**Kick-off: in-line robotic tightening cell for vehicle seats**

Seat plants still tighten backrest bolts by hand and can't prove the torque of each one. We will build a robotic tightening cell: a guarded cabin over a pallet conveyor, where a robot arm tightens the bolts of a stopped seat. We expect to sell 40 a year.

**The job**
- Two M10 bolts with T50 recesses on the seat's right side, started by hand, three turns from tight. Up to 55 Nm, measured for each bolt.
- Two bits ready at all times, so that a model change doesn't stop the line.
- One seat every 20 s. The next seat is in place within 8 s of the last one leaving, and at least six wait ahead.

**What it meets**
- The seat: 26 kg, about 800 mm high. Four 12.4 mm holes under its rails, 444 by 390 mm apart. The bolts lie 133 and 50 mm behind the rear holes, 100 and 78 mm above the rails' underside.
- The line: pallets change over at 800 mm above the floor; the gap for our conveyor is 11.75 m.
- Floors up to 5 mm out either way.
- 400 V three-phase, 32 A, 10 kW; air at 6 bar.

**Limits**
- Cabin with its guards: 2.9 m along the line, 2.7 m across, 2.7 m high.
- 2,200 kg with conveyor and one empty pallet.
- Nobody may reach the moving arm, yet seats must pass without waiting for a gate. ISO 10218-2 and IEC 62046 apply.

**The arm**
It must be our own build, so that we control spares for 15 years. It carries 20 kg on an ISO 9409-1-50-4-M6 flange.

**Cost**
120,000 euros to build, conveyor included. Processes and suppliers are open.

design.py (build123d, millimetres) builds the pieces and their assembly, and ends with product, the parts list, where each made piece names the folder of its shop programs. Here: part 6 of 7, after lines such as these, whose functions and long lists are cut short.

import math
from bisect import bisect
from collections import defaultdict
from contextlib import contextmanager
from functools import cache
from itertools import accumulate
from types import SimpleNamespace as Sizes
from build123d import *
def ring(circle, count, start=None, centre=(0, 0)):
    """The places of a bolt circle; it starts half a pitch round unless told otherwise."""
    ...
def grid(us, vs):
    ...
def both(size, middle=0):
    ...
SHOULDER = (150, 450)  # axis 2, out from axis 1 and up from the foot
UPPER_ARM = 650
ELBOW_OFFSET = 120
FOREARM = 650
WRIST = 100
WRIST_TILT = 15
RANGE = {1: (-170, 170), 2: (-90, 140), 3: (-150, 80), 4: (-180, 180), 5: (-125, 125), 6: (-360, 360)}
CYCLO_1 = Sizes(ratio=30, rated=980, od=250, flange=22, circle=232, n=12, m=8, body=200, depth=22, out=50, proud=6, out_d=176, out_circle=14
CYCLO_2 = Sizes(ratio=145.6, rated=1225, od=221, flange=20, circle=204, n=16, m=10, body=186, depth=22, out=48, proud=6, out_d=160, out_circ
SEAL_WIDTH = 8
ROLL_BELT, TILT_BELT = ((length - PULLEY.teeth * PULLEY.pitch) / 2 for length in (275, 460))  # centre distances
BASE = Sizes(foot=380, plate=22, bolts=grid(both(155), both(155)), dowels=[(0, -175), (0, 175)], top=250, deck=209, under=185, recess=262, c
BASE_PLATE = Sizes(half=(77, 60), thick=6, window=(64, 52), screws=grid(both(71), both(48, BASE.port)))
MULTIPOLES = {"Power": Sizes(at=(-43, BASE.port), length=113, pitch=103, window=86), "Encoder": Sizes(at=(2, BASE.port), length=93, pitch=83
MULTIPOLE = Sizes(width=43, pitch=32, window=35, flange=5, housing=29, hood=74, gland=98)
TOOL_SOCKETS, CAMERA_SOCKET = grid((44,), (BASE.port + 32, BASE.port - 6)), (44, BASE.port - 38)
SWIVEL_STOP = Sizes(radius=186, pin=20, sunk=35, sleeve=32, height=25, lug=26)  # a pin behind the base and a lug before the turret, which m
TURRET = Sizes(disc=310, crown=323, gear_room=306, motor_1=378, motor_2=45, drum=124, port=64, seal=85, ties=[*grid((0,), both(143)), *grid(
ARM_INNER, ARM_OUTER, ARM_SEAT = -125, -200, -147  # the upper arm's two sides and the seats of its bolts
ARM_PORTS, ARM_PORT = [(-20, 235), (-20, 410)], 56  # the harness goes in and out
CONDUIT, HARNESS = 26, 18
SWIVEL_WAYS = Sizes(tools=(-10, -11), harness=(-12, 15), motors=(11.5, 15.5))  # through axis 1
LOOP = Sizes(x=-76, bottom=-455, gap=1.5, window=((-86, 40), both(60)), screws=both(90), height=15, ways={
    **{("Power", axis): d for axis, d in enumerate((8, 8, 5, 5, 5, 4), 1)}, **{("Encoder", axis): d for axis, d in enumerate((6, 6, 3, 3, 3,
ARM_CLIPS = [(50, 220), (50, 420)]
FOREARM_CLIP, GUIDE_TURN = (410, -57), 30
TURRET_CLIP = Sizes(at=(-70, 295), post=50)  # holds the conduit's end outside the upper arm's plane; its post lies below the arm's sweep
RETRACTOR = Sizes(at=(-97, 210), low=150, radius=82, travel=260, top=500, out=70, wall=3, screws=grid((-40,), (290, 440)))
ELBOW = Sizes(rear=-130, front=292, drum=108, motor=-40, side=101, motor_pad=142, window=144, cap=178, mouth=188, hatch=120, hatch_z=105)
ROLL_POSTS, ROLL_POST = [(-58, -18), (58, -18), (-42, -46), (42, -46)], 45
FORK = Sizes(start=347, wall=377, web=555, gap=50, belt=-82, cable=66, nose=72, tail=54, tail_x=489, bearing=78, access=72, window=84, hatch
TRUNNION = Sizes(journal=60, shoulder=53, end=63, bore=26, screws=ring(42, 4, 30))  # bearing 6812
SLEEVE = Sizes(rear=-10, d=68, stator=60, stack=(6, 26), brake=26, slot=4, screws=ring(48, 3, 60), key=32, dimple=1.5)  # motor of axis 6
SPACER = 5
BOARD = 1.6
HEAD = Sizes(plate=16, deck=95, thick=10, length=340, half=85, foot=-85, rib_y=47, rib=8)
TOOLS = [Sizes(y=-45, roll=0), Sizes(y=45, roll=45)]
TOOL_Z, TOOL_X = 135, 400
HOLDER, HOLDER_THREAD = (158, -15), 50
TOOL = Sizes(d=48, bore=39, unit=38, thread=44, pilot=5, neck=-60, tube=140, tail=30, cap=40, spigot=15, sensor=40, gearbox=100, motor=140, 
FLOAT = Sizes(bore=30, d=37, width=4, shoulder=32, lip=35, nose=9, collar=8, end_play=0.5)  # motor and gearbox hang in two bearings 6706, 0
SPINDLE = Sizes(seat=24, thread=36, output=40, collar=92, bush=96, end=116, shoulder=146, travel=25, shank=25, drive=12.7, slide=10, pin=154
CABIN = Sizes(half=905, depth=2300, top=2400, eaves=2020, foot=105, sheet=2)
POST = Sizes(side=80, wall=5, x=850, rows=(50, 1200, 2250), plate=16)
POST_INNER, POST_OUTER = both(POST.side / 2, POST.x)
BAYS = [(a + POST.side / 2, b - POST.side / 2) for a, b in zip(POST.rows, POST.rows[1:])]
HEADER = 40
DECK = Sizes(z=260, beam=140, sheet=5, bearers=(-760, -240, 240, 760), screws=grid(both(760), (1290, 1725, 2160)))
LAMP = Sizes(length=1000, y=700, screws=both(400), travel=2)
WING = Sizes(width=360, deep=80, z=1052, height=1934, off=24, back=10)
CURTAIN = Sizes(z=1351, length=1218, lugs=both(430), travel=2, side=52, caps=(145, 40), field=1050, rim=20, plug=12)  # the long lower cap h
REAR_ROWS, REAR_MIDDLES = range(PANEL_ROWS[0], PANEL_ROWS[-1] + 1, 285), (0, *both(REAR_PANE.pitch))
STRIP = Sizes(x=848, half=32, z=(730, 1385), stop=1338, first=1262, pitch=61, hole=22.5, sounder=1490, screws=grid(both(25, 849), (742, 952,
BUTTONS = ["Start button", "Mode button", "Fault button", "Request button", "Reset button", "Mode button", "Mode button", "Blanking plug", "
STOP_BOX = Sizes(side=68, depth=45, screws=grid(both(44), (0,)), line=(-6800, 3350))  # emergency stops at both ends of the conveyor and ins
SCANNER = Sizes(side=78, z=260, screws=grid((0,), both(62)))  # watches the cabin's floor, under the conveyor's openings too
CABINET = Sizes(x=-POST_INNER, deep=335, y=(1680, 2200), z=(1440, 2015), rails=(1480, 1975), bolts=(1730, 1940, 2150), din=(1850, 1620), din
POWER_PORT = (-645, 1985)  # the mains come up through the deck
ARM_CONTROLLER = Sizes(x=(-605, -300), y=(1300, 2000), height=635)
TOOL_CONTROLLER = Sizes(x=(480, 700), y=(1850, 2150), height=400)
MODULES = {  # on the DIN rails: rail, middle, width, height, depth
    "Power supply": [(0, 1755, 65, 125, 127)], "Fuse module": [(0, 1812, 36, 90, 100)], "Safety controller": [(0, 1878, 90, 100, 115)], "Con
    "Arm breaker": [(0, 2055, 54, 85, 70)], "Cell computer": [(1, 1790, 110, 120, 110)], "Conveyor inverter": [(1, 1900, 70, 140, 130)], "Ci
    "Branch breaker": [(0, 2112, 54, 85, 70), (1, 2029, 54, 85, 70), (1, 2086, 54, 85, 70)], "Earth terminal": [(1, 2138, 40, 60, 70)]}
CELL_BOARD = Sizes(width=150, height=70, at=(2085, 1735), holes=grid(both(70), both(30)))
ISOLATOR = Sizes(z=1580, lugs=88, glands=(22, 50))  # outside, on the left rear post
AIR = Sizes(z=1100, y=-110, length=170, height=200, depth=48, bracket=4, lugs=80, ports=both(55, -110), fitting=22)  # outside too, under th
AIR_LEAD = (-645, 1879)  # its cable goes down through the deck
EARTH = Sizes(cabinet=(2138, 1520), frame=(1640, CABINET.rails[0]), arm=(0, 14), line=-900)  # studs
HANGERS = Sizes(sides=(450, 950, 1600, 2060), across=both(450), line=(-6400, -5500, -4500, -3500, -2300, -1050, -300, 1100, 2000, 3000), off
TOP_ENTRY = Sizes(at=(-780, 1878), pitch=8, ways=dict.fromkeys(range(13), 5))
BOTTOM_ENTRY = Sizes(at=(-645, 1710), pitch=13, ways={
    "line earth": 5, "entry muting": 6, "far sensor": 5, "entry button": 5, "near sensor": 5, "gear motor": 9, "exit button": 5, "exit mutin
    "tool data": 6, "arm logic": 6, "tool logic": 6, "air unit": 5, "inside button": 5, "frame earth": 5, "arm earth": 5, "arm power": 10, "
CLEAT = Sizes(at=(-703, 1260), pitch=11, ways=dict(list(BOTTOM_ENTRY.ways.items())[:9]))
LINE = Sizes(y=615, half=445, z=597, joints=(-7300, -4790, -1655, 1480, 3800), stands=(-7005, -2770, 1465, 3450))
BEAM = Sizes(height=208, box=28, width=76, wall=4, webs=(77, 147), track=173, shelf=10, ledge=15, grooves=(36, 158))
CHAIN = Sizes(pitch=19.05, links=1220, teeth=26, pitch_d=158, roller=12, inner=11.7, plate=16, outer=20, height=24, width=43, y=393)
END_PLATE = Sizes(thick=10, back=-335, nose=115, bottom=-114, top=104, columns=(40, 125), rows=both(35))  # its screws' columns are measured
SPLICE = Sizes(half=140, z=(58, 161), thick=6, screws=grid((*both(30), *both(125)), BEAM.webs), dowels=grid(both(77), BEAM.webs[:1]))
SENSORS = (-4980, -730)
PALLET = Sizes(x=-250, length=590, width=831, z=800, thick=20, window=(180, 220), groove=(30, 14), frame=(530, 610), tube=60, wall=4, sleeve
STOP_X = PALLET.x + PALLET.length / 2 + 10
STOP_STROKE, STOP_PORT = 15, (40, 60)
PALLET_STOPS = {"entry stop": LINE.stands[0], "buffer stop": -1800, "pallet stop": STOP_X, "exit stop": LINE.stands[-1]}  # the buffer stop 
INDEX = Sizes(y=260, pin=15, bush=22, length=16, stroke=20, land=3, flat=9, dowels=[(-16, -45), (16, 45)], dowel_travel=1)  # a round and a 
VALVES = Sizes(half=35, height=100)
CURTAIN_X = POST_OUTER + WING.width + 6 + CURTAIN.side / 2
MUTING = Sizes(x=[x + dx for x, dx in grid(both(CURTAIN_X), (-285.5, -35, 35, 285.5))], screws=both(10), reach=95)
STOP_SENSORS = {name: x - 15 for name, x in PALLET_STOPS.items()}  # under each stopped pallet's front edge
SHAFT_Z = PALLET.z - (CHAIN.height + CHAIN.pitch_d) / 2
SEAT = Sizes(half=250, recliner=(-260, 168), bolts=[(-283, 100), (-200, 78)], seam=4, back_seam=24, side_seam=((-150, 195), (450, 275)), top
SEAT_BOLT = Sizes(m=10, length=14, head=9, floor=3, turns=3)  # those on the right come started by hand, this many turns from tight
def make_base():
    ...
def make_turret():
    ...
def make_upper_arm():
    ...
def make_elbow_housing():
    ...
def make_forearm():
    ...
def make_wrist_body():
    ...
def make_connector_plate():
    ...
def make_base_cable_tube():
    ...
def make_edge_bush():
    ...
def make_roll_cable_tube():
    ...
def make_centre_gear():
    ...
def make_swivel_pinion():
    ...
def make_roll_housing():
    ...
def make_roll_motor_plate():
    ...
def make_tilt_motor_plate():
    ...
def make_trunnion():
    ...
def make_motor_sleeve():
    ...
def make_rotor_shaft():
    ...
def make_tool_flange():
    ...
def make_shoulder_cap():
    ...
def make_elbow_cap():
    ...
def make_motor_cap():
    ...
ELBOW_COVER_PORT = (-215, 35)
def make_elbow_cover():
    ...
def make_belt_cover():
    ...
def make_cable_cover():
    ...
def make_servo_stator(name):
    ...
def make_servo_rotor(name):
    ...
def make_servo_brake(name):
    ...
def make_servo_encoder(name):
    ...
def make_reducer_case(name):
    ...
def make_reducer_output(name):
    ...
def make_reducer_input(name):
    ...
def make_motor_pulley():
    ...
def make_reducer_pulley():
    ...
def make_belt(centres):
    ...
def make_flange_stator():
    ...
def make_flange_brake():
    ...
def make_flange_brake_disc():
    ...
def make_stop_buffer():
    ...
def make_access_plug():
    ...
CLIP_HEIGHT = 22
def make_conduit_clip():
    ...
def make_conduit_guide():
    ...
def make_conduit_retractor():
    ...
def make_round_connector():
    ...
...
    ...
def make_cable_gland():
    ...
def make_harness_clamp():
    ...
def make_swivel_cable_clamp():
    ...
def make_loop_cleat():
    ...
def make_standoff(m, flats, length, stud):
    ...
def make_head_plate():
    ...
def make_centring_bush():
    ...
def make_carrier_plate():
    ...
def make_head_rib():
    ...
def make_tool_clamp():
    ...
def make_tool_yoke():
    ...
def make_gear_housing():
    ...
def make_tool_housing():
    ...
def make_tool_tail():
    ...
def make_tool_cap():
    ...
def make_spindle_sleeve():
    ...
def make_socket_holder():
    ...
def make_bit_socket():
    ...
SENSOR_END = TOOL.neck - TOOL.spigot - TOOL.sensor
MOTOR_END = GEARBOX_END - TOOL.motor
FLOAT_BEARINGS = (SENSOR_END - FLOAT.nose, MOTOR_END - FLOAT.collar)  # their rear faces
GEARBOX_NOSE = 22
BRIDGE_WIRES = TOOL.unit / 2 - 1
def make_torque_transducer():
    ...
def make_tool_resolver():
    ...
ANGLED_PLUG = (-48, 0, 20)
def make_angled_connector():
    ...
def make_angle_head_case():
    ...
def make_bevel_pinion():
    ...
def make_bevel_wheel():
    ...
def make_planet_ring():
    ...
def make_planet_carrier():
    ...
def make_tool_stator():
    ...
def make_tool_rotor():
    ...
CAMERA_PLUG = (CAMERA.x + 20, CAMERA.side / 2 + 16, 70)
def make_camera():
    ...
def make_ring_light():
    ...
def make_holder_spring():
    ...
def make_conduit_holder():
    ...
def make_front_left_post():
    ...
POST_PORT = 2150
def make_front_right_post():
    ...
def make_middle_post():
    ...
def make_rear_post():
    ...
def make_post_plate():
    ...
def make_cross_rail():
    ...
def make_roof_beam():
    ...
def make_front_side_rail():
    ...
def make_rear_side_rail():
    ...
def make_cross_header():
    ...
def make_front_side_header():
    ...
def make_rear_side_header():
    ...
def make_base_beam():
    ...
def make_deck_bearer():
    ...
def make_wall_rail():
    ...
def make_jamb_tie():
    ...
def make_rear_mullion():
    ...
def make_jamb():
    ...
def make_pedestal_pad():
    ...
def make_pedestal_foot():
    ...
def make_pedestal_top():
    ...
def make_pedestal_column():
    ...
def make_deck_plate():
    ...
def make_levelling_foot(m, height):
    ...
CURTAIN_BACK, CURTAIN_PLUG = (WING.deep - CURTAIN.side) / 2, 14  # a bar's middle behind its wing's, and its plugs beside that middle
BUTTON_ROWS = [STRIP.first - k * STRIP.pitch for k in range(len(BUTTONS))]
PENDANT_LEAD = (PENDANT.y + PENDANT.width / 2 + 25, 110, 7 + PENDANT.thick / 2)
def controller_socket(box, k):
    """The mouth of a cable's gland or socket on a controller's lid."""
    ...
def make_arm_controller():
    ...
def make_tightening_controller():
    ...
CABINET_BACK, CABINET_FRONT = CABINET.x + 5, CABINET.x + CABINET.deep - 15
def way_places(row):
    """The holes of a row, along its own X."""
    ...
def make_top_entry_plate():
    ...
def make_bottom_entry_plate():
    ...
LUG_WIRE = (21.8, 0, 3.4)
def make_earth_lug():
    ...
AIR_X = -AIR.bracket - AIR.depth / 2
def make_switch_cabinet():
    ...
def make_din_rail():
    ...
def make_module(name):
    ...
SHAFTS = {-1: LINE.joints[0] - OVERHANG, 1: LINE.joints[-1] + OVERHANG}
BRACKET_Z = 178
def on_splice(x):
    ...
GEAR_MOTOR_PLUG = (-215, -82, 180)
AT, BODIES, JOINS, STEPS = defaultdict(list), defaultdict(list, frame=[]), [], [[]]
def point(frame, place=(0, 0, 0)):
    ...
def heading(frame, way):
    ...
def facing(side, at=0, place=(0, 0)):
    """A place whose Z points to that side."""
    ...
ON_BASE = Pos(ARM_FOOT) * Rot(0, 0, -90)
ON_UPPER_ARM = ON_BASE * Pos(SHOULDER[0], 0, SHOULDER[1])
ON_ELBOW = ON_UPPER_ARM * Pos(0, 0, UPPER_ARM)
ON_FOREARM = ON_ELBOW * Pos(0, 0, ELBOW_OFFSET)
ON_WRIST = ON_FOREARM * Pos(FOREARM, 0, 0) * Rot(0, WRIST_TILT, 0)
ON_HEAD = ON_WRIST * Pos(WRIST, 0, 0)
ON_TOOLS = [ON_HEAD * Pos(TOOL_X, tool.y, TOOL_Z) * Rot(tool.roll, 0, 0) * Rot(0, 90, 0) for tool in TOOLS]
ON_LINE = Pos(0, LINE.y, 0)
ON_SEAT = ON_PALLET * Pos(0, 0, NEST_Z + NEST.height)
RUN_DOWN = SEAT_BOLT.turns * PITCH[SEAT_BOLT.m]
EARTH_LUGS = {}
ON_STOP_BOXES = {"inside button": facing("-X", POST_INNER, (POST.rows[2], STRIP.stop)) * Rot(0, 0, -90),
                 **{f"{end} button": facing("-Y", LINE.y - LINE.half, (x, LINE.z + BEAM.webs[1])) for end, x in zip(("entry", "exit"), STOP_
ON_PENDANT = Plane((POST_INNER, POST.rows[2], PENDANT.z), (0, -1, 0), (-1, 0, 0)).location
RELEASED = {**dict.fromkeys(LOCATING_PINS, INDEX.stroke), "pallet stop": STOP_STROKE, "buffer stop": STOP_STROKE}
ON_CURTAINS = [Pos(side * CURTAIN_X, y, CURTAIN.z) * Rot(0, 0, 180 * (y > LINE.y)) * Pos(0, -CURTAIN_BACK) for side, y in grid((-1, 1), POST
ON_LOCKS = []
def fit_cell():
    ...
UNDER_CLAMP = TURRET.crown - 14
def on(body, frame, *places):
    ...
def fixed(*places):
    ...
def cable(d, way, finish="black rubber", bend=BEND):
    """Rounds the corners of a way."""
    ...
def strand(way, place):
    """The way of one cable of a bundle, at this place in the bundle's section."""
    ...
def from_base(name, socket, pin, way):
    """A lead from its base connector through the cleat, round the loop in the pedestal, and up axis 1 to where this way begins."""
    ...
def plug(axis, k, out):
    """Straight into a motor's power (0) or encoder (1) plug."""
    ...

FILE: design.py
def arm_harness():
    """Single ETFE cores of 600 V in a braided sleeve for each motor: 4 x 1.5 mm2 (motors 1 and 2), 4 x 0.75 (3 to 5) or 4 x 0.35 (6) with the brake's pair; three screened pairs for each encoder.
    All leads through axis 1 are rated for 360 degrees of torsion a metre.
    The bundle stands in a loop of 790 between the clamps of axis 2, whose range takes 720, and hangs in one of 700 at axis 3, whose range takes 540."""
    (px, low), (_, high), (cx, cy), hatch = *ARM_PORTS, ELBOW_COVER_PORT, ELBOW.hatch_z
    trunk = (on("turret", ON_BASE, (*SWIVEL_WAYS.harness, UNDER_CLAMP), (*SWIVEL_WAYS.harness, 470))
             + on("upper arm", ON_UPPER_ARM, (SWIVEL_WAYS.harness[0] - SHOULDER[0], SWIVEL_WAYS.harness[1], 170), (-120, 125, low + 30), (px, 110, low), (px, -60, low), (px, -166, low), (px, -166, high), (px, -55, high))
             + on("elbow", ON_ELBOW, (-130, -55, -370), (cx - 60, -10, -330), (cx, cy, -150), (cx, cy, hatch), (-100, 0, hatch)))
    leads = []
    for k, (kind, connector) in enumerate(MULTIPOLES.items()):
        socket, pins, lane = connector.at, grid(both(6), (-12, 0, 12)), 7 * k - 3.5
        for axis, loop in ((1, [(-5, 150 + 20 * k, 356 - 10 * k), (-110, 150 + 20 * k, 400)]), (2, [(8, 173 + 72 * k, 356 - 10 * k)])):
            x, y = both(4.5, SWIVEL_WAYS.motors[0])[axis - 1], both(4.5, SWIVEL_WAYS.motors[1])[k]
            way = on("turret", ON_BASE, (x, y, UNDER_CLAMP), (x, y, 356 - 10 * k), *loop) + plug(axis, k, 61 + 10 * k if axis == 1 else 80)
            leads.append(cable(LOOP.ways[kind, axis], from_base((kind, axis), socket, pins[axis - 1], way), bend=5))
        tails = {
            3: on("elbow", ON_ELBOW, (-60, 10 + 8 * k, 85)) + plug(3, k, 35 + 50 * k),
            4: on("elbow", ON_ELBOW, (60, 34, 88 - 8 * k)) + plug(4, k, 80 - 40 * k),
            5: on("elbow", ON_FOREARM, (200, -3.5, lane)) + on("forearm", ON_FOREARM, (400, -3.5, lane), (436, 8 + 28 * k, 3 * lane)) + plug(5, k, 30 - 10 * k),
            6: on("elbow", ON_FOREARM, (200, 3.5, lane)) + on("forearm", ON_FOREARM, (390, 3.5, lane), (432, 38, lane), (466, 47.5, lane), (490, 49, lane), (510, 77, lane), (FOREARM - 4 * k, 77, lane))
               + on("wrist", ON_WRIST, *([(1, 40, -2.5), (1, 27, -2.5)], [(-4, 28.5, 2), (-39.5, 28.5, 0), (-39.5, 18, 0)])[k]),
        }
        for axis, tail in tails.items():
            leads.append(cable(LOOP.ways[kind, axis], from_base((kind, axis), socket, pins[axis - 1], strand(trunk, ring(13, 8)[2 * axis - 6 + k]) + tail), bend=5))
    battery = on("elbow", ON_ELBOW, (cx, cy, 18), (ELBOW.rear - 40, 0, 18), (ELBOW.rear - SPACER - BOARD - 5, 0, 18))
    return [*leads, cable(LOOP.ways["battery"], from_base("battery", socket, (0, 0), trunk[:-2] + battery), bend=5)]


def nutrunner_wiring(place):
    board = TOOL.neck - 2 * TOOL.tube - TOOL.tail - TOOL.ring - TOOL.spigot
    socket, lit, header = board + TOOL.spigot - TOOL.cap + 12, board + TOOL.spigot + TOOL.ring / 2, board + 3
    starts = ((3, [(-11.4, -5.7, FLOAT_BEARINGS[1] - dz) for dz in (0, 5)]), (2, [(-8, 0, MOTOR_END - TOOL.resolver[1] - dz) for dz in (0, 4)]), (1.4, [(0, -13, header), (0, -13, board + 9)]))
    ways = [(d, [*start, (x, y, board + 9), (x, y, board - 5), (x / 2, y / 2, socket)]) for (d, start), (x, y) in zip(starts, TOOL_LEADS)]
    ways += [(0.8, [(x, 13, SENSOR_END), (x, 13, FLOAT_BEARINGS[0] - 1), (x, BRIDGE_WIRES, SENSOR_END - GEARBOX_NOSE + 4), (x, BRIDGE_WIRES, MOTOR_END + 14), (x, 13, MOTOR_END + 3), (x, 13, MOTOR_END - 10), (x - 4.5, 13, header)]) for x in (-1.5, -0.5, 0.5, 1.5)]
    ways += [(0.8, [(x + 4, 13, header), (x, 13, lit), (x, TOOL.thread / 2, lit)]) for x in both(0.5)]
    return [cable(d, on("head", place, *way)) for d, way in ways]


def dress_pack():
    """The tool leads cross the upper arm's plane below its sweep. Their conduit bows round the shoulder between two clips, and slides out of the retractor through the forearm's guide.
    Of the 400 that it can give, a full turn of axis 6 draws 365, and half a turn of axis 4 draws 150; where both wind the same way, the controller keeps their sum within it."""
    (x, low), (_, high), side, (y, z), mouth = *ARM_CLIPS, ARM_OUTER - CLIP_HEIGHT, HOLDER, HEAD.plate + 84
    clip, under, (u, w) = FOREARM_CLIP[0], FOREARM_CLIP[1] - CLIP_HEIGHT, TURRET_CLIP.at
    (inlet, outlet), case, bight, over = both(RETRACTOR.radius, RETRACTOR.at[0]), ARM_OUTER - RETRACTOR.out, RETRACTOR.at[1] - RETRACTOR.radius, RETRACTOR.top + RETRACTOR.radius
    way = (on("upper arm", ON_UPPER_ARM, (x + 10, side - 7, 70), (x, side, low - 60), (x, side, low), (x, side, high), (x, side, over),
              (inlet, case, over), (inlet, case, bight), (outlet, case, bight), (outlet, case, over - 22))
           + on("forearm", ON_FOREARM * Pos(clip, 0, under) * Rot(0, 0, -GUIDE_TURN), (0, -240, 0), (0, 0, 0), (0, 50, 0), (24, 90, -20)))
    leads = [cable(CONDUIT, on("turret", ON_BASE, (u - 16, side, w), (u + 100, side, w)))]
    for length in (way, on("head", ON_HEAD, (HEAD.plate - 30, y, z), (mouth - 10, y, z))):  # it spans the shoulder and the wrist freely
        leads[0]["through"] += cable(CONDUIT, length, bend=3.1)["through"]
    trunk = on("turret", ON_BASE, (*SWIVEL_WAYS.tools, UNDER_CLAMP), (*SWIVEL_WAYS.tools, 358), (-32, -88, 352), (u - 60, -140, w + 10), (u - 60, side, w), (u - 16, side, w))
    for name, socket, place in zip(("tool 1", "tool 2", "camera"), (*TOOL_SOCKETS, CAMERA_SOCKET), ring(9.6, 3)):
        leads.append(cable(LOOP.ways[name], from_base(name, socket, (0, 0), strand(trunk, place))))
    px, py, pz = CAMERA_PLUG
    leads.append(cable(8, on("head", ON_HEAD, (mouth - 10, y, z - 6), (px - 20, y, z - 6), (px - 10, y - 30, pz + 50), (px, py + 25, pz), CAMERA_PLUG), "#2c9a30 plastic", 4))
    for k, (tool, place) in enumerate(zip(TOOLS, ON_TOOLS)):
        tail, top = TOOL_X + TOOL.neck - 2 * TOOL.tube - TOOL.tail - TOOL.ring - TOOL.cap - ANGLED_PLUG[2], TOOL_Z - ANGLED_PLUG[0]
        out, lane = y + 5 - 10 * k, HEAD.half + 30 - 10 * k
        loop = [(mouth - 10, out, z + 5), (mouth + 36, out, z + 5), (mouth, lane, TOOL_Z), (mouth + 40 - 25 * k, tool.y, top + 25), (tail, tool.y, top + 28), (tail, tool.y, top)]
        leads += [cable(8, on("head", ON_HEAD, *loop), "#b4b4bc plastic"), *nutrunner_wiring(place)]
    return leads


EARTH_COLOUR = "#7aa826 plastic"


def terminal(module, side, out, dy=0, k=0):
    """From the top (1) or the underside (-1) of a module in the cabinet, `out` from its back, to the wiring lane beside its row."""
    row, y, _, height, _ = MODULES[module][k]
    return fixed(*((CABINET_BACK + out, y + dy, CABINET.din[row] + side * reach) for reach in (height / 2, (CABINET.din[0] - CABINET.din[1]) / 2)))


def board_plug(y, z, out=60):
    return fixed(*((CABINET_BACK + x, CELL_BOARD.at[0] + y, CELL_BOARD.at[1] + z) for x in (SPACER + BOARD + 7, out)))


def forward(way, x):
    """On to a plane in front of the modules."""
    return way + fixed((x, *tuple(way[-1][1])[1:]))


def earth_lug(name, out):
    x, y, z = LUG_WIRE
    return on("frame", EARTH_LUGS[name], (x + out, y, z), LUG_WIRE)


def mains_leads():
    (x, z), back, (px, py) = CABINET.switch, CABINET.y[0] + 40, POWER_PORT
    post, (supply, load), mouth = -POST_OUTER - HANGERS.off, (POST.rows[2] + y for y in reversed(ISOLATOR.glands)), ISOLATOR.z - 100
    breaker, earth = forward(terminal("Circuit breaker", -1, 40), x), terminal("Earth terminal", -1, 48, -12)
    return [cable(14, fixed((post, supply + 80, 7), (post, supply, 7), (post, supply, mouth))),
            cable(14, fixed((post, load, mouth), (post, load, 60), (px, py, 7), (px, py, z + 4), (x, back + 60, z + 4), (x, back, z + 4))),
            cable(11, breaker + fixed((x, back + 70, z - 7), (x, back, z - 7))),
            cable(5, forward(earth, px) + fixed((px, py + 4, earth[1][1].Z), (px, py + 4, CABINET.z[0] + 12)), EARTH_COLOUR),
            cable(5, terminal("Earth terminal", -1, 12)[:1] + earth_lug("cabinet", 15), EARTH_COLOUR)]


def cabinet_wiring():
    front = CABINET_BACK + 138
    return [cable(d, start + end[::-1]) for d, start, end in (
        (11, terminal("Circuit breaker", 1, 50, -14)[:1], terminal("Contactor", -1, 50, 8)[:1]),
        (11, terminal("Contactor", 1, 50, -14), terminal("Contactor", 1, 50, 14, 1)),
        (11, terminal("Contactor", -1, 52, -12, 1), terminal("Arm breaker", -1, 50, 12)),
        (5, terminal("Contactor", -1, 42, k=1), terminal("Branch breaker", -1, 42)),
        (5, terminal("Contactor", -1, 35, k=1), terminal("Branch breaker", 1, 35, k=2)),
        (5, terminal("Branch breaker", -1, 20, k=2), terminal("Conveyor inverter", -1, 20)),
        (4, terminal("Circuit breaker", 1, 28), terminal("Branch breaker", 1, 28, k=1)),
        (4, forward(terminal("Branch breaker", -1, 45, k=1), front), forward(terminal("Power supply", -1, 90), front)),
        (4, terminal("Power supply", 1, 30), terminal("Fuse module", 1, 30)),
        (4, terminal("Fuse module", 1, 45), terminal("Safety controller", 1, 45, -25)),
        (4, terminal("Fuse module", -1, 45), terminal("Cell computer", 1, 45, -15)),
        (4, terminal("Fuse module", -1, 60), board_plug(-58, 27)),
        (3, terminal("Safety controller", -1, 21, 30), terminal("Contactor", -1, 21)),
        (3, terminal("Safety controller", -1, 15, 30), terminal("Contactor", -1, 15, k=1)),
        (3, terminal("Safety controller", -1, 15, -10), terminal("Conveyor inverter", 1, 15)),
        (4, terminal("Safety controller", -1, 15, -30), terminal("Cell computer", 1, 15, 20)),
        (4, terminal("Cell computer", -1, 30), terminal("Conveyor inverter", -1, 30, -20)),
        *((3, terminal("Cell computer", 1, 52 - 8 * k, 36), board_plug(y, 27, 52 - 8 * k)) for k, y in enumerate((-4, 8))),  # the tag readers' data pairs
        (4, terminal("Cell computer", 1, 67, 45), board_plug(36, -28, 67)))]


def out_of_cabinet():
    """Each lead from its terminal down through the bottom entry."""
    starts = {
        "line earth": terminal("Earth terminal", 1, 45, -12), "frame earth": terminal("Earth terminal", 1, 45), "arm earth": terminal("Earth terminal", 1, 45, 12),
        "far sensor": board_plug(-4, 27), "near sensor": board_plug(8, 27), "valves": board_plug(-30, -28), "gear motor": terminal("Conveyor inverter", 1, 100, 25),
        "arm data": terminal("Cell computer", 1, 85), "tool data": terminal("Cell computer", 1, 85, 15), "arm power": terminal("Arm breaker", 1, 45), "tool power": terminal("Branch breaker", 1, 45),
        **{name: terminal("Safety controller", -1, 85, 10 * k - 35) for k, name in enumerate(("entry muting", "entry button", "exit button", "exit muting", "arm logic", "tool logic", "air unit", "inside button"))}}
    x, y = BOTTOM_ENTRY.at
    return {name: forward(starts[name], x + 0.6 * along) + fixed(*((x, y + along, z) for z in both(-50, CABINET.z[0]))) for name, along in way_places(BOTTOM_ENTRY).items()}


def up_to_air_unit(y, level, fitting=AIR.fitting):
    """From this level up through the hanger on the left rear post, to a place in the air unit's underside."""
    hanger, port, under = (-POST_OUTER - HANGERS.off, POST.rows[2] + 0.4 * y), (AIR_X - POST_OUTER, POST.rows[2] + y), AIR.z - AIR.height / 2
    return [(*hanger, level), (*hanger, REAR_ROWS[1] + 60), (*port, under - 120), (*port, under - fitting)]


def deck_cables():
    starts, leads, deck = out_of_cabinet(), [], DECK.z + DECK.sheet + 6

    def along_rear(name, k, x):
        u, lane, level = BOTTOM_ENTRY.at[0] - 75 + 12 * k, BAYS[1][1] - 12 - 11 * (k % 2), deck + 11 * (k // 2)
        return starts[name] + fixed((u, lane - 150, level), (u, lane, level), (x, lane, level))

    for k, ((kind, d), (dx, dy)) in enumerate(zip((("data", 6), ("logic", 6), ("power", 10)), ring(13, 3))):
        for box, way in ((ARM_CONTROLLER, starts[f"arm {kind}"]), (TOOL_CONTROLLER, along_rear(f"tool {kind}", k, TOOL_CONTROLLER.x[0] - 30))):
            (x, y, z), (u, v, _) = controller_socket(box, 0), way[-1][1]
            leads.append(cable(d, way + fixed((u, v, z + 60), (x + dx, y + dy, z + 60), (x + dx, y + dy, z))))
    leads.append(cable(5, starts["air unit"] + fixed((*AIR_LEAD, 80), *up_to_air_unit(AIR.y, 80, 0))))
    side, rear = POST_INNER - 25, BAYS[1][1] - 34
    button = on("frame", ON_STOP_BOXES["inside button"], (0, -STOP_BOX.side / 2 - 190, 25), (0, -STOP_BOX.side / 2, 25))
    leads.append(cable(5, along_rear("inside button", 4, side) + fixed((side, button[0][1].Y, deck + 22)) + button))
    (x, y, z), (u, v, w) = controller_socket(ARM_CONTROLLER, 3), point(ON_PENDANT, PENDANT_LEAD)
    leads.append(cable(8, fixed((x, y, z), (x, y, z + 35), (x, y + 90, z + 35), (x, rear, deck + 25), (side - 20, rear, deck + 25), (side - 20, v - 60, deck + 25), (u, v - 60, w), (u, v, w))))
    hood = BASE.rear - BASE_PLATE.thick - MULTIPOLE.gland
    for d, box, k, socket, mouth, lane in ((22, ARM_CONTROLLER, 1, MULTIPOLES["Power"].at, hood, 185), (14, ARM_CONTROLLER, 2, MULTIPOLES["Encoder"].at, hood, 230),
                                           *((12, TOOL_CONTROLLER, k + 1, at, hood + 36, 200 + 30 * k) for k, at in enumerate(TOOL_SOCKETS)), (7, TOOL_CONTROLLER, 3, CAMERA_SOCKET, hood + 43, 260)):
        (x, y, z), (u, v, w) = controller_socket(box, k), point(ON_BASE, (mouth, *socket))
        over, back, lane = z + 105 - 25 * k + 40 * (box is TOOL_CONTROLLER) * (k - 1), v + 70, math.copysign(lane + 60, x)
        dip = 22 * (socket == MULTIPOLES["Encoder"].at)
        leads.append(cable(d, fixed((x, y, z), (x, y, over), (lane, back - 30, over), (lane, back, w - 4 * dip), (u, back, w - dip / 2), (u, v, w))))
    return leads + [cable(5, starts[f"{name} earth"] + earth_lug(name, out)) for name, out in (("frame", 70), ("arm", 595))]


BEHIND_LINE, BELOW_LINE = LINE.y + LINE.half + HANGERS.off, LINE.z - 14
SENSOR_BACK, SENSOR_EYE = LINE.y - LINE.half + BEAM.box + MUTING.reach, PALLET.z - 25


def line_lane(k):
    """The height of a cable in the hangers behind the conveyor."""
    return LINE.z + BEAM.webs[1] - 74 + 10 * k


def valve_port(side, y, z, out):
    """Straight out of the valve terminal, upstream (-1) or downstream (1)."""
    return [(STOP_X + side * (VALVES.half + reach), LINE.y + INDEX.y + y, LINE.z + z) for reach in (0, out)]


def line_cables():
    """Through the cleat, along the hangers behind the conveyor, and under it to what they serve."""
    starts, deck, behind, below, front = out_of_cabinet(), DECK.z + DECK.sheet + 8, BEHIND_LINE, BELOW_LINE, LINE.y - LINE.half
    ends = {"valves": [(*valve_port(1, 22, 75, 130)[1][:2], below), *valve_port(1, 22, 75, 130)[::-1]],
            **{f"{name} sensor": [(x, front - 5, below), (x, front - 5, LINE.z + BRACKET_Z - 22)] for name, x in zip(("far", "near"), SENSORS)},
            **{f"{name} button": [(x - way, front - 20, below), (x, front - 20, below + 70), (x, front - 20, LINE.z + BEAM.webs[1] - STOP_BOX.side / 2)] for name, x, way in zip(("entry", "exit"), STOP_BOX.line, (0, 200))},
            **{f"{name} muting": [(x, SENSOR_BACK + 45, below), (x, SENSOR_BACK + 45, SENSOR_EYE), (x, SENSOR_BACK, SENSOR_EYE)] for name, x in zip(("entry", "exit"), MUTING.x[3:5])}}
    lanes = {"entry muting": 0, "far sensor": 1, "entry button": 2, "valves": 0, "exit muting": 1, "exit button": 2, "gear motor": 3}
    u, v, w = point(ON_LINE * Pos(SHAFTS[1], 0, SHAFT_Z) * Rot(0, -90, 0) * facing("+Y", LINE.half + END_PLATE.thick), GEAR_MOTOR_PLUG)
    leads = []
    for name, along in way_places(CLEAT).items():
        x, lane = CLEAT.at[0] + along, line_lane(lanes.get(name, 0))
        way = starts[name] + fixed((x, starts[name][-1][1].Y, deck), (x, behind, deck))
        if name == "line earth":
            way += earth_lug("line", x - EARTH.line - LUG_WIRE[0])
        elif name == "gear motor":
            way += fixed((x, behind, lane), (u - 550, behind, lane), (u - 250, v + 50, w - 120), (u, v + 50, w - 120), (u, v + 50, w), (u, v, w))  # it sags, with slack for the jack's stroke
        else:
            drop = ends[name][0][0]
            way += fixed(*[(x, behind, lane), (drop, behind, lane)] * (name in lanes), (drop, behind, below), *ends[name])
        leads.append(cable(CLEAT.ways[name], way))
    for row in (MUTING.x[:4], MUTING.x[4:]):  # the cable runs on from sensor to sensor, with a core for each
        for pair in zip(row, row[1:]):
            first, second = ((x + dx, SENSOR_BACK + SPLICE.thick * on_splice(x), SENSOR_EYE) for x, dx in zip(pair, (10, -10)))
            leads.append(cable(5, fixed(first, (first[0], SENSOR_BACK + 28, SENSOR_EYE), (second[0], SENSOR_BACK + 28, SENSOR_EYE), second)))
    return leads


def along_line(start, lane, drop):
    """From the valve terminal under the rear beam, along a lane of the hangers, and down again at `drop`."""
    (u, v, _), z, clear = start[1], line_lane(lane), BEHIND_LINE + 10
    ease = math.copysign(120, drop - u)
    return [*start, (u, v, BELOW_LINE), (u, clear, BELOW_LINE), (u, clear, z), (u + ease, BEHIND_LINE, z), (drop - ease, BEHIND_LINE, z), (drop, clear, z), (drop, clear, BELOW_LINE)]


def station_lines():
    """Air from the air unit to the valve terminal and on to each cylinder, and the leads of the stops' sensors and the pins' switches."""
    (outlet, inlet), (fitting, level) = (up_to_air_unit(y, 4) for y in AIR.ports), STOP_PORT
    behind, below, port, feed = BEHIND_LINE, BELOW_LINE, LINE.z + level, valve_port(1, 0, level, 90)
    rise, top = feed[1][0], (STOP_X, LINE.y + INDEX.y, LINE.z + VALVES.height)
    eyes = {name: [(x, SENSOR_BACK + out, SENSOR_EYE) for out in (40, 0)] for name, x in STOP_SENSORS.items()}
    hoses = [[(inlet[0][0] - 80, *inlet[0][1:]), *inlet],
             [*outlet[::-1], (rise, behind + 50, 4), (rise, behind + 50, below), (*feed[1][:2], below), *feed[::-1]],
             [*(start := valve_port(-1, -24, level, 45)), (start[1][0], LINE.y, port), (STOP_X - fitting, LINE.y, port)]]
    leads = [[top, (*top[:2], top[2] + 35), (STOP_X + 40, LINE.y, top[2] + 35), *eyes["pallet stop"]]]
    # For each stop along the line: its hose's port, reach and lane, and its sensor's socket, reach and lane
    for name, (y, reach, lane), (z, lead_reach, lead_lane) in (("entry stop", (22, 50, 4), (74, 22, 6)), ("buffer stop", (11, 75, 3), (88, 36, 5)), ("exit stop", (-22, 50, 4), (88, 25, 5))):
        stop = PALLET_STOPS[name]
        side = math.copysign(1, stop)
        drop, lead_drop = stop - side * 260, stop - side * 220
        hoses.append([*along_line(valve_port(side, y, level, reach), lane, drop), (drop, LINE.y, below), (drop, LINE.y, port), (stop - side * fitting, LINE.y, port)])
        leads.append([*along_line(valve_port(side, 30, z, lead_reach), lead_lane, lead_drop), *((lead_drop, eyes[name][0][1], w) for w in (below, SENSOR_EYE)), *eyes[name]])
    for ways, z, reach in ((hoses, level, fitting), (leads, level + 28, 25)):
        ways.append([valve_port(-1, 0, z, 0)[0], (PALLET.x + reach, LINE.y + INDEX.y, LINE.z + z)])
        ways.append([*(start := valve_port(-1, -12, z, 140)), *((u, LINE.y - INDEX.y, LINE.z + z) for u in (start[1][0], PALLET.x + reach))])
    return [cable(d, fixed(*way)) for d, ways in ((8, hoses), (4, leads)) for way in ways]


def roof_cables():
    """Door switches, curtains, buttons and lamps: out of the top entry and through the hangers on the headers, behind the fascia."""
    wall, front, rear, (x0, y0) = POST_INNER - HANGERS.off, BAYS[0][0] + HANGERS.off, BAYS[1][1] - HANGERS.off, TOP_ENTRY.at

    def along(side, y):
        return [(-wall, y0 + 120 * side), *[(-wall, rear), (wall, rear)] * (side > 0), (side * wall, y)]

    runs = []  # the corners at the height of its lane, and the rest
    for lock in ON_LOCKS:
        x, y, _ = outside = point(lock, (0, 45, -15))
        side = int(math.copysign(1, x))
        lane = along(side, y + 80) if y > LINE.y else [*along(side, front), (x + 80 * side, front)]
        runs.append(([*lane, (x, y)], [outside, point(lock, (0, 15, -15))]))
    for (side, y), curtain in zip(grid((-1, 1), POST.rows[:2]), ON_CURTAINS):
        x, v = side * (CURTAIN_X - CURTAIN_PLUG), curtain.position.Y
        gap, lane, top = side * (POST_OUTER + 7), y + math.copysign(WING.deep / 2 + 4, LINE.y - y), CABIN.eaves - 15  # on the wing's conveyor side, away from the doors
        runs.append(([*along(side, lane), (gap, lane)], [(gap, lane, top), (x, lane, top), (x, v, top), (x, v, CURTAIN.z + CURTAIN.length / 2 + CURTAIN.plug)]))
    for dx, depth, level in ((0, 48, STRIP.stop), (-6, 40, STRIP.first), (6, 27, STRIP.sounder)):
        x, y, post = POST.x + dx, BAYS[0][0] - POST.wall - 3, POST.rows[0]
        runs.append((along(1, post + 300), [(x, post + 110, POST_PORT), (x, post + 10, POST_PORT), (x, y, level + 200), (x, y, level), (x, post - POST.side / 2 - CABIN.sheet + depth, level)]))
    runs.append((along(1, post + 300), [(POST.x, y, z) for y, z in ((post + 110, POST_PORT + 6), (post + 5, POST_PORT + 6), (post + 24, 1800), (post + 24, STRIP.z[0]), (post, SCANNER.z), (BAYS[0][0], SCANNER.z))]))
    for y in (LAMP.y, CABIN.depth - LAMP.y):
        level = CABIN.top - CABIN.sheet - 18
        runs.append((along(-1, y + 50), [(-wall, y + 50, level), (-LAMP.length / 2 - 80, y, level), (-LAMP.length / 2, y, level)]))
    leads = []
    for (k, hole), (lane, rest) in zip(way_places(TOP_ENTRY).items(), runs):
        x, z = x0 + hole, CABIN.eaves + HEADER / 2 + 14 + 5.2 * k
        start = terminal("Safety controller", 1, x - CABINET_BACK) if k < len(runs) - 2 else terminal("Fuse module", 1, hole - 12) + fixed((x, y0, CABINET.z[1] - 30))
        leads.append(cable(5, start + fixed(*((u, v, z) for u, v in [(x, y0), *lane]), *rest)))
    rows, back = [z for piece, z in zip(BUTTONS, BUTTON_ROWS) if piece.endswith("button")], POST.rows[0] - 10
    return leads + [cable(4, fixed((STRIP.x, back, upper - 10), (STRIP.x, back, lower + 10))) for upper, lower in zip(rows, rows[1:])]


# ---------------------------------------------------------------- One working cycle
BESIDE_SEAT = (12, 8, -4, -15, 20, -70)  # angles of axes 1 to 6
TOOL_LEANS = (63, 68)  # the nutrunners slope down to each bolt by this much, which keeps the head 20 off the cushion with a holder pushed right in
APPROACH, PRESS = 50, 10  # where the bit starts from, and how far its holder is pushed in before the bolt turns
RUN_OUT = 2600


def arm_angles(head):
    """The angles of axes 1 to 6 that bring the tool flange to this place."""
    head, forearm = ON_BASE.inverse() * head, math.hypot(FOREARM, ELBOW_OFFSET)
    x, y, z = point(head, (-WRIST, 0, 0))
    out, up = math.hypot(x, y) - SHOULDER[0], z - SHOULDER[1]
    span = math.hypot(out, up)
    shoulder = math.atan2(out, up) - math.acos((UPPER_ARM**2 + span**2 - forearm**2) / (2 * UPPER_ARM * span))
    elbow = math.acos((span**2 - UPPER_ARM**2 - forearm**2) / (2 * UPPER_ARM * forearm)) - math.atan2(FOREARM, ELBOW_OFFSET)
    arm = [math.degrees(angle) for angle in (math.atan2(y, x), shoulder, elbow)]
    hand = (Rot(0, 0, arm[0]) * Rot(0, arm[1] + arm[2], 0)).inverse() * head
    ahead, back = heading(hand, "+X"), heading(hand.inverse(), "+X")
    roll, tilt, turn = (math.degrees(angle) for angle in (math.atan2(ahead[1], -ahead[2]), math.acos(ahead[0]), math.atan2(back[1], back[2])))
    return [*arm, roll, tilt - WRIST_TILT, turn]


def show():
    def move(seconds, angles=(), **others):
        return {"move": {**{f"axis {axis}": round(angle, 4) for axis, angle in zip(RANGE, angles)}, **others}, "seconds": seconds}

    def tighten(k):
        at, lean = SEAT.bolts[k - 1], TOOL_LEANS[k - 1]

        def bit(depth):
            """With its holder out, the bit's tip would be this far beyond the floor of the loose bolt's recess."""
            spindle = ON_SEAT * facing("-X", SEAT.half + RUN_DOWN + SEAT_BOLT.floor + SPINDLE.tip - depth, at) * Rot(0, 0, -lean)
            return arm_angles(spindle * (ON_TOOLS[0] * Rot(0, 90, 0)).inverse() * ON_HEAD)

        turns, mouth = 360 * SEAT_BOLT.turns, SEAT_BOLT.floor - SEAT_BOLT.head - 2
        found = lean + turns * (k - 1)  # its lobes line up with the bolt's
        return [move(0.7 / k**2, bit(-APPROACH), **{"spindle 1": found}), move(0.15, bit(mouth)), move(0.08, bit(0)), move(0.08, bit(PRESS), **{"holder 1": PRESS}),
                move(0.5, **{"spindle 1": found + turns, f"bolt {k}": turns, "holder 1": PRESS - RUN_DOWN}),
                move(0.08, bit(RUN_DOWN), **{"holder 1": 0}), move(0.08, bit(mouth)), move(0.15, bit(-APPROACH))]

    return [move(0.6, BESIDE_SEAT), *tighten(1), *tighten(2), move(0.5, BESIDE_SEAT), move(0.5, (0,) * 6), move(0.2, **RELEASED),
            move(1.5, **{"conveyor": RUN_OUT, "drive shaft": round(math.degrees(2 * RUN_OUT / CHAIN.pitch_d))})]


if __name__ == "__main__":
    fit_cell()
    assembly = Compound(children=[
        *[at * make_front_left_post() for at in AT["Front left post"]],  # Front left post
        *[at * make_post_plate() for at in AT["Post plate"]],  # Post plate
        *[at * make_middle_post() for at in AT["Middle post"]],  # Middle post
        *[at * make_rear_post() for at in AT["Rear post"]],  # Rear post
        *[at * make_front_right_post() for at in AT["Front right post"]],  # Front right post
        *[at * make_base_beam() for at in AT["Base beam"]],  # Base beam
        *[at * make_deck_bearer() for at in AT["Deck bearer"]],  # Deck bearer
        *[at * make_pedestal_pad() for at in AT["Pedestal pad"]],  # Pedestal pad
        *[at * make_cross_header() for at in AT["Cross header"]],  # Cross header
        *[at * make_cross_rail() for at in AT["Cross rail"]],  # Cross rail
        *[at * make_front_side_rail() for at in AT["Front side rail"]],  # Front side rail
        *[at * make_front_side_header() for at in AT["Front side header"]],  # Front side header
        *[at * make_rear_side_rail() for at in AT["Rear side rail"]],  # Rear side rail
        *[at * make_rear_side_header() for at in AT["Rear side header"]],  # Rear side header
        *[at * make_roof_beam() for at in AT["Roof beam"]],  # Roof beam
        *[at * make_jamb() for at in AT["Jamb"]],  # Jamb
        *[at * make_jamb_tie() for at in AT["Jamb tie"]],  # Jamb tie
        *[at * make_rear_mullion() for at in AT["Rear mullion"]],  # Rear mullion
        *[at * make_wall_rail() for at in AT["Wall rail"]],  # Wall rail
        *[at * make_levelling_foot(16, 132) for at in AT["Post foot"]],  # Post foot
        *[at * make_lock_nut(16, 24, 14.8) for at in AT["Nut M16"]],  # Nut M16
        *[at * make_grommet(25, POST.wall) for at in AT["Post grommet"]],  # Post grommet
        *[at * make_deck_plate() for at in AT["Deck plate"]],  # Deck plate
        *[at * make_cable_gland() for at in AT["Cable gland"]],  # Cable gland
        *[at * make_lock_nut(25, 30, 4) for at in AT["Lock nut M25"]],  # Lock nut M25
        *[at * make_button_screw(5, 10) for at in AT["Button screw M5x10"]],  # Button screw M5x10
        *[at * make_pedestal_foot() for at in AT["Pedestal foot"]],  # Pedestal foot
        *[at * make_pedestal_column() for at in AT["Pedestal column"]],  # Pedestal column
        *[at * make_pedestal_top() for at in AT["Pedestal top"]],  # Pedestal top
        *[at * make_cap_screw(16, 40) for at in AT["Cap screw M16x40"]],  # Cap screw M16x40
        *[at * make_pin(10, 36) for at in AT["Dowel 10x36"]],  # Dowel 10x36
        *[at * make_loop_cleat() for at in AT["Loop cleat"]],  # Loop cleat
        *[at * make_turret() for at in AT["Turret"]],  # Turret
        *[at * make_swivel_cable_clamp() for at in AT["Swivel cable clamp"]],  # Swivel cable clamp
        *[at * make_ring(CYCLO_1.bore - 2, TURRET.seal, 0, SEAL_WIDTH) for at in AT["Tube seal"]],  # Tube seal
        *[at * make_grease_plug() for at in AT["Grease plug"]],  # Grease plug
        *[at * make_o_ring(200) for at in AT["O-ring 200"]],  # O-ring 200

        *[at * make_reducer_case("Swivel") for at in AT["Swivel reducer case"]],  # Swivel reducer case
        *[at * make_reducer_output("Swivel") for at in AT["Swivel reducer output"]],  # Swivel reducer output
        *[at * make_reducer_input("Swivel") for at in AT["Swivel reducer input"]],  # Swivel reducer input
        *[at * make_centre_gear() for at in AT["Centre gear"]],  # Centre gear
        *[at * make_cap_screw(5, 25) for at in AT["Cap screw M5x25"]],  # Cap screw M5x25
        *[at * make_cap_screw(8, 35) for at in AT["Cap screw M8x35"]],  # Cap screw M8x35
        *[at * make_base_cable_tube() for at in AT["Base cable tube"]],  # Base cable tube
        *[at * make_edge_bush() for at in AT["Edge bush"]],  # Edge bush
        *[at * make_base() for at in AT["Base"]],  # Base
        *[at * make_pin(20, 60) for at in AT["Dowel 20x60"]],  # Dowel 20x60
        *[at * make_ring(SWIVEL_STOP.pin - 0.4, SWIVEL_STOP.sleeve, 0, SWIVEL_STOP.height) for at in AT["Stop sleeve"]],  # Stop sleeve
        *[at * make_cap_screw(12, 40) for at in AT["Cap screw M12x40"]],  # Cap screw M12x40
        *[at * make_cap_screw(16, 45) for at in AT["Cap screw M16x45"]],  # Cap screw M16x45
        *[at * make_connector_plate() for at in AT["Connector plate"]],  # Connector plate
        *[at * make_round_connector() for at in AT["Round connector"]],  # Round connector
        *[at * make_camera_connector() for at in AT["Camera connector"]],  # Camera connector
        *[at * make_lock_nut(16, 19, 4) for at in AT["Lock nut M16"]],  # Lock nut M16
        *[at * make_multipole("Power") for at in AT["Power connector"]],  # Power connector
        *[at * make_multipole("Encoder") for at in AT["Encoder connector"]],  # Encoder connector
        *[at * make_cap_screw(5, 12) for at in AT["Cap screw M5x12"]],  # Cap screw M5x12
        *[at * make_o_ring(110) for at in AT["O-ring 110"]],  # O-ring 110
        *[at * make_servo_stator("2 kW") for at in AT["2 kW stator"]],  # 2 kW stator
        *[at * make_servo_rotor("2 kW") for at in AT["2 kW rotor"]],  # 2 kW rotor
        *[at * make_servo_brake("2 kW") for at in AT["2 kW brake"]],  # 2 kW brake
        *[at * make_servo_encoder("2 kW") for at in AT["2 kW encoder"]],  # 2 kW encoder
        *[at * make_swivel_pinion() for at in AT["Swivel pinion"]],  # Swivel pinion
        *[at * make_set_screw(6, 8) for at in AT["Set screw M6x8"]],  # Set screw M6x8
        *[at * make_cap_screw(8, 25) for at in AT["Cap screw M8x25"]],  # Cap screw M8x25
        *[at * make_ring(CYCLO_2.in_d, CYCLO_2.seal, 0, SEAL_WIDTH) for at in AT["Shaft seal"]],  # Shaft seal
        *[at * make_o_ring(186) for at in AT["O-ring 186"]],  # O-ring 186
        *[at * make_reducer_case("Shoulder") for at in AT["Shoulder reducer case"]],  # Shoulder reducer case
        *[at * make_reducer_output("Shoulder") for at in AT["Shoulder reducer output"]],  # Shoulder reducer output
        *[at * make_reducer_input("Shoulder") for at in AT["Shoulder reducer input"]],  # Shoulder reducer input
        *[at * make_cap_screw(10, 35) for at in AT["Cap screw M10x35"]],  # Cap screw M10x35
        *[at * make_upper_arm() for at in AT["Upper arm"]],  # Upper arm
        *[at * make_harness_clamp() for at in AT["Harness clamp"]],  # Harness clamp
        *[at * make_stop_buffer() for at in AT["Stop buffer"]],  # Stop buffer
        *[at * make_washer(12) for at in AT["Washer M12"]],  # Washer M12
        *[at * make_shoulder_cap() for at in AT["Shoulder cap"]],  # Shoulder cap
        *[at * make_cap_screw(4, 12) for at in AT["Cap screw M4x12"]],  # Cap screw M4x12
        *[at * make_conduit_clip() for at in AT["Conduit clip"]],  # Conduit clip
        *[at * make_conduit_retractor() for at in AT["Conduit retractor"]],  # Conduit retractor
        *[at * make_standoff(8, 13, TURRET_CLIP.post, 12) for at in AT["Clip post"]],  # Clip post
        *[at * make_conduit_guide() for at in AT["Conduit guide"]],  # Conduit guide
        *[at * make_elbow_housing() for at in AT["Elbow housing"]],  # Elbow housing
        *[at * make_o_ring(150) for at in AT["O-ring 150"]],  # O-ring 150
        *[at * make_reducer_case("Elbow") for at in AT["Elbow reducer case"]],  # Elbow reducer case
        *[at * make_reducer_output("Elbow") for at in AT["Elbow reducer output"]],  # Elbow reducer output
        *[at * make_reducer_input("Elbow") for at in AT["Elbow reducer input"]],  # Elbow reducer input
        *[at * make_cap_screw(8, 30) for at in AT["Cap screw M8x30"]],  # Cap screw M8x30
        *[at * make_servo_stator("1 kW") for at in AT["1 kW stator"]],  # 1 kW stator
        *[at * make_servo_rotor("1 kW") for at in AT["1 kW rotor"]],  # 1 kW rotor
        *[at * make_servo_brake("1 kW") for at in AT["1 kW brake"]],  # 1 kW brake
        *[at * make_servo_encoder("1 kW") for at in AT["1 kW encoder"]],  # 1 kW encoder
        *[at * make_washer(10) for at in AT["Washer M10"]],  # Washer M10
        *[at * make_elbow_cap() for at in AT["Elbow cap"]],  # Elbow cap
        *[at * make_motor_cap() for at in AT["Motor cap"]],  # Motor cap
        *[at * make_ring(3.2, 6, 0, SPACER) for at in AT["Board spacer"]],  # Board spacer
        *[at * make_battery_board() for at in AT["Battery board"]],  # Battery board
        *[at * make_cap_screw(3, 12) for at in AT["Cap screw M3x12"]],  # Cap screw M3x12
        *[at * make_elbow_cover() for at in AT["Elbow cover"]],  # Elbow cover
        *[at * make_roll_housing() for at in AT["Roll housing"]],  # Roll housing
        *[at * make_reducer_case("Wrist") for at in AT["Wrist reducer case"]],  # Wrist reducer case
        *[at * make_reducer_output("Wrist") for at in AT["Wrist reducer output"]],  # Wrist reducer output
        *[at * make_reducer_input("Wrist") for at in AT["Wrist reducer input"]],  # Wrist reducer input
        *[at * make_cap_screw(4, 20) for at in AT["Cap screw M4x20"]],  # Cap screw M4x20
        *[at * make_reducer_pulley() for at in AT["Reducer pulley"]],  # Reducer pulley
        *[at * make_standoff(5, 8, ROLL_POST, 8) for at in AT["Motor post"]],  # Motor post
        *[at * make_roll_motor_plate() for at in AT["Roll motor plate"]],  # Roll motor plate
        *[at * make_servo_stator("400 W") for at in AT["400 W stator"]],  # 400 W stator
        *[at * make_servo_rotor("400 W") for at in AT["400 W rotor"]],  # 400 W rotor
        *[at * make_servo_brake("400 W") for at in AT["400 W brake"]],  # 400 W brake
        *[at * make_servo_encoder("400 W") for at in AT["400 W encoder"]],  # 400 W encoder
        *[at * make_motor_pulley() for at in AT["Motor pulley"]],  # Motor pulley
        *[at * make_set_screw(4, 6) for at in AT["Set screw M4x6"]],  # Set screw M4x6
        *[at * make_belt(ROLL_BELT) for at in AT["Roll belt"]],  # Roll belt
        *[at * make_cap_screw(6, 20) for at in AT["Cap screw M6x20"]],  # Cap screw M6x20
        *[at * make_roll_cable_tube() for at in AT["Roll cable tube"]],  # Roll cable tube
        *[at * make_forearm() for at in AT["Forearm"]],  # Forearm
        *[at * make_cap_screw(4, 16) for at in AT["Cap screw M4x16"]],  # Cap screw M4x16
        *[at * make_access_plug() for at in AT["Access plug"]],  # Access plug
        *[at * make_wrist_body() for at in AT["Wrist body"]],  # Wrist body
        *[at * make_cap_screw(4, 10) for at in AT["Cap screw M4x10"]],  # Cap screw M4x10
        *[at * make_trunnion() for at in AT["Trunnion"]],  # Trunnion
        *[at * make_cap_screw(4, 25) for at in AT["Cap screw M4x25"]],  # Cap screw M4x25
        *[at * make_ring(TRUNNION.journal, 68.9, 0, 10) for at in AT["Tilt bearing inner"]],  # Tilt bearing inner
        *[at * make_ring(69, FORK.bearing, 0, 10) for at in AT["Tilt bearing outer"]],  # Tilt bearing outer
        *[at * make_tilt_motor_plate() for at in AT["Tilt motor plate"]],  # Tilt motor plate
        *[at * make_belt(TILT_BELT) for at in AT["Tilt belt"]],  # Tilt belt
        *[at * make_belt_cover() for at in AT["Belt cover"]],  # Belt cover
        *[at * make_cable_cover() for at in AT["Cable cover"]],  # Cable cover
        *[at * make_reducer_case("Flange") for at in AT["Flange reducer case"]],  # Flange reducer case
        *[at * make_reducer_output("Flange") for at in AT["Flange reducer output"]],  # Flange reducer output
        *[at * make_reducer_input("Flange") for at in AT["Flange reducer input"]],  # Flange reducer input
        *[at * make_rotor_shaft() for at in AT["Rotor shaft"]],  # Rotor shaft
        *[at * make_cap_screw(3, 8) for at in AT["Cap screw M3x8"]],  # Cap screw M3x8
        *[at * make_ring(20, 37, *SLEEVE.stack) for at in AT["Flange rotor"]],  # Flange rotor
        *[at * make_motor_sleeve() for at in AT["Motor sleeve"]],  # Motor sleeve
        *[at * make_flange_stator() for at in AT["Flange stator"]],  # Flange stator
        *[at * make_ring(8, 12.5, 0, 7) for at in AT["Rotor bearing inner"]],  # Rotor bearing inner
        *[at * make_ring(13, 22, 0, 7) for at in AT["Rotor bearing outer"]],  # Rotor bearing outer
        *[at * make_flange_brake() for at in AT["Flange brake"]],  # Flange brake
        *[at * make_flange_brake_disc() for at in AT["Flange brake disc"]],  # Flange brake disc
        *[at * make_pin(6, 2.5) for at in AT["Encoder magnet"]],  # Encoder magnet
        *[at * make_encoder_board() for at in AT["Encoder board"]],  # Encoder board
        *[at * make_cap_screw(3, 40) for at in AT["Cap screw M3x40"]],  # Cap screw M3x40
        *[at * make_cap_screw(3, 16) for at in AT["Cap screw M3x16"]],  # Cap screw M3x16
        *[at * make_set_screw(4, 10) for at in AT["Set screw M4x10"]],  # Set screw M4x10
        *[at * make_tool_flange() for at in AT["Tool flange"]],  # Tool flange
        *[at * make_head_plate() for at in AT["Head plate"]],  # Head plate
        *[at * make_centring_bush() for at in AT["Centring bush"]],  # Centring bush
        *[at * make_pin(6, 20) for at in AT["Dowel 6x20"]],  # Dowel 6x20
        *[at * make_conduit_holder() for at in AT["Conduit holder"]],  # Conduit holder
        *[at * make_lock_nut(50, 60, 10) for at in AT["Lock nut M50"]],  # Lock nut M50
        *[at * make_head_rib() for at in AT["Head rib"]],  # Head rib
        *[at * make_cap_screw(6, 25) for at in AT["Cap screw M6x25"]],  # Cap screw M6x25
        *[at * make_carrier_plate() for at in AT["Carrier plate"]],  # Carrier plate
        *[at * make_camera() for at in AT["Camera"]],  # Camera
        *[at * make_ring_light() for at in AT["Ring light"]],  # Ring light
        *[at * make_tool_clamp() for at in AT["Tool clamp"]],  # Tool clamp
        *[at * make_tool_yoke() for at in AT["Tool yoke"]],  # Tool yoke
        *[at * make_angle_head_case() for at in AT["Angle head case"]],  # Angle head case
        *[at * make_bevel_pinion() for at in AT["Bevel pinion"]],  # Bevel pinion
        *[at * make_bevel_wheel() for at in AT["Bevel wheel"]],  # Bevel wheel
        *[at * make_gear_housing() for at in AT["Gear housing"]],  # Gear housing
        *[at * make_tool_housing() for at in AT["Tool housing"]],  # Tool housing
        *[at * make_torque_transducer() for at in AT["Torque transducer"]],  # Torque transducer
        *[at * make_tool_stator() for at in AT["Tool stator"]],  # Tool stator
        *[at * make_tool_rotor() for at in AT["Tool rotor"]],  # Tool rotor
        *[at * make_planet_carrier() for at in AT["Planet carrier"]],  # Planet carrier
        *[at * make_planet_ring() for at in AT["Planet ring"]],  # Planet ring
        *[at * make_tool_resolver() for at in AT["Tool resolver"]],  # Tool resolver
        *[at * make_ring(FLOAT.bore, 33.4, 0, FLOAT.width) for at in AT["Float bearing inner"]],  # Float bearing inner
        *[at * make_ring(33.5, FLOAT.d, 0, FLOAT.width) for at in AT["Float bearing outer"]],  # Float bearing outer
        *[at * make_tool_tail() for at in AT["Tool tail"]],  # Tool tail
        *[at * make_pin(BOARD_PIN.d, BOARD_PIN.length) for at in AT["Board pin"]],  # Board pin
        *[at * make_ring(TOOL.thread + 0.2, TOOL.d + 2, 0, TOOL.ring) for at in AT["Signal ring"]],  # Signal ring
        *[at * make_tool_board() for at in AT["Tool board"]],  # Tool board
        *[at * make_tool_cap() for at in AT["Tool cap"]],  # Tool cap
        *[at * make_o_ring(38) for at in AT["O-ring 38"]],  # O-ring 38
        *[at * make_button_screw(3, 6) for at in AT["Button screw M3x6"]],  # Button screw M3x6
        *[at * make_angled_connector() for at in AT["Angled connector"]],  # Angled connector
        *[at * make_holder_spring() for at in AT["Holder spring"]],  # Holder spring
        *[at * make_socket_holder() for at in AT["Socket holder"]],  # Socket holder
        *[at * make_spindle_sleeve() for at in AT["Spindle sleeve"]],  # Spindle sleeve
        *[at * make_ring(SPINDLE.shank, 28, SPINDLE.collar, SPINDLE.end) for at in AT["Spindle bush"]],  # Spindle bush
        *[at * make_bit_socket() for at in AT["Bit socket"]],  # Bit socket
        *[at * make_pin(4, SPINDLE.groove) for at in AT["Socket pin"]],  # Socket pin
        *[at * make_o_ring(26) for at in AT["O-ring 26"]],  # O-ring 26
        *[at * make_cap_screw(6, 70) for at in AT["Cap screw M6x70"]],  # Cap screw M6x70
        *[at * make_arm_controller() for at in AT["Arm controller"]],  # Arm controller
        *[at * make_tightening_controller() for at in AT["Tightening controller"]],  # Tightening controller
        *[at * make_switch_cabinet() for at in AT["Switch cabinet"]],  # Switch cabinet
        *[at * make_top_entry_plate() for at in AT["Top entry plate"]],  # Top entry plate
        *[at * make_bottom_entry_plate() for at in AT["Bottom entry plate"]],  # Bottom entry plate
        *[at * make_cap_screw(5, 10) for at in AT["Cap screw M5x10"]],  # Cap screw M5x10
        *[at * make_earth_lug() for at in AT["Earth lug"]],  # Earth lug
        *[at * make_washer(5) for at in AT["Toothed washer"]],  # Toothed washer
        *[at * make_button_screw(5, 8) for at in AT["Button screw M5x8"]],  # Button screw M5x8
        *[at * make_din_rail() for at in AT["DIN rail"]],  # DIN rail
        *[at * make_module("Power supply") for at in AT["Power supply"]],  # Power supply
        *[at * make_module("Fuse module") for at in AT["Fuse module"]],  # Fuse module
        *[at * make_module("Safety controller") for at in AT["Safety controller"]],  # Safety controller
        *[at * make_module("Contactor") for at in AT["Contactor"]],  # Contactor
        *[at * make_module("Arm breaker") for at in AT["Arm breaker"]],  # Arm breaker
        *[at * make_module("Cell computer") for at in AT["Cell computer"]],  # Cell computer
        *[at * make_module("Conveyor inverter") for at in AT["Conveyor inverter"]],  # Conveyor inverter
        *[at * make_module("Circuit breaker") for at in AT["Circuit breaker"]],  # Circuit breaker
        *[at * make_module("Branch breaker") for at in AT["Branch breaker"]],  # Branch breaker
        *[at * make_module("Earth terminal") for at in AT["Earth terminal"]],  # Earth terminal
        *[at * make_cell_board() for at in AT["Cell board"]],  # Cell board
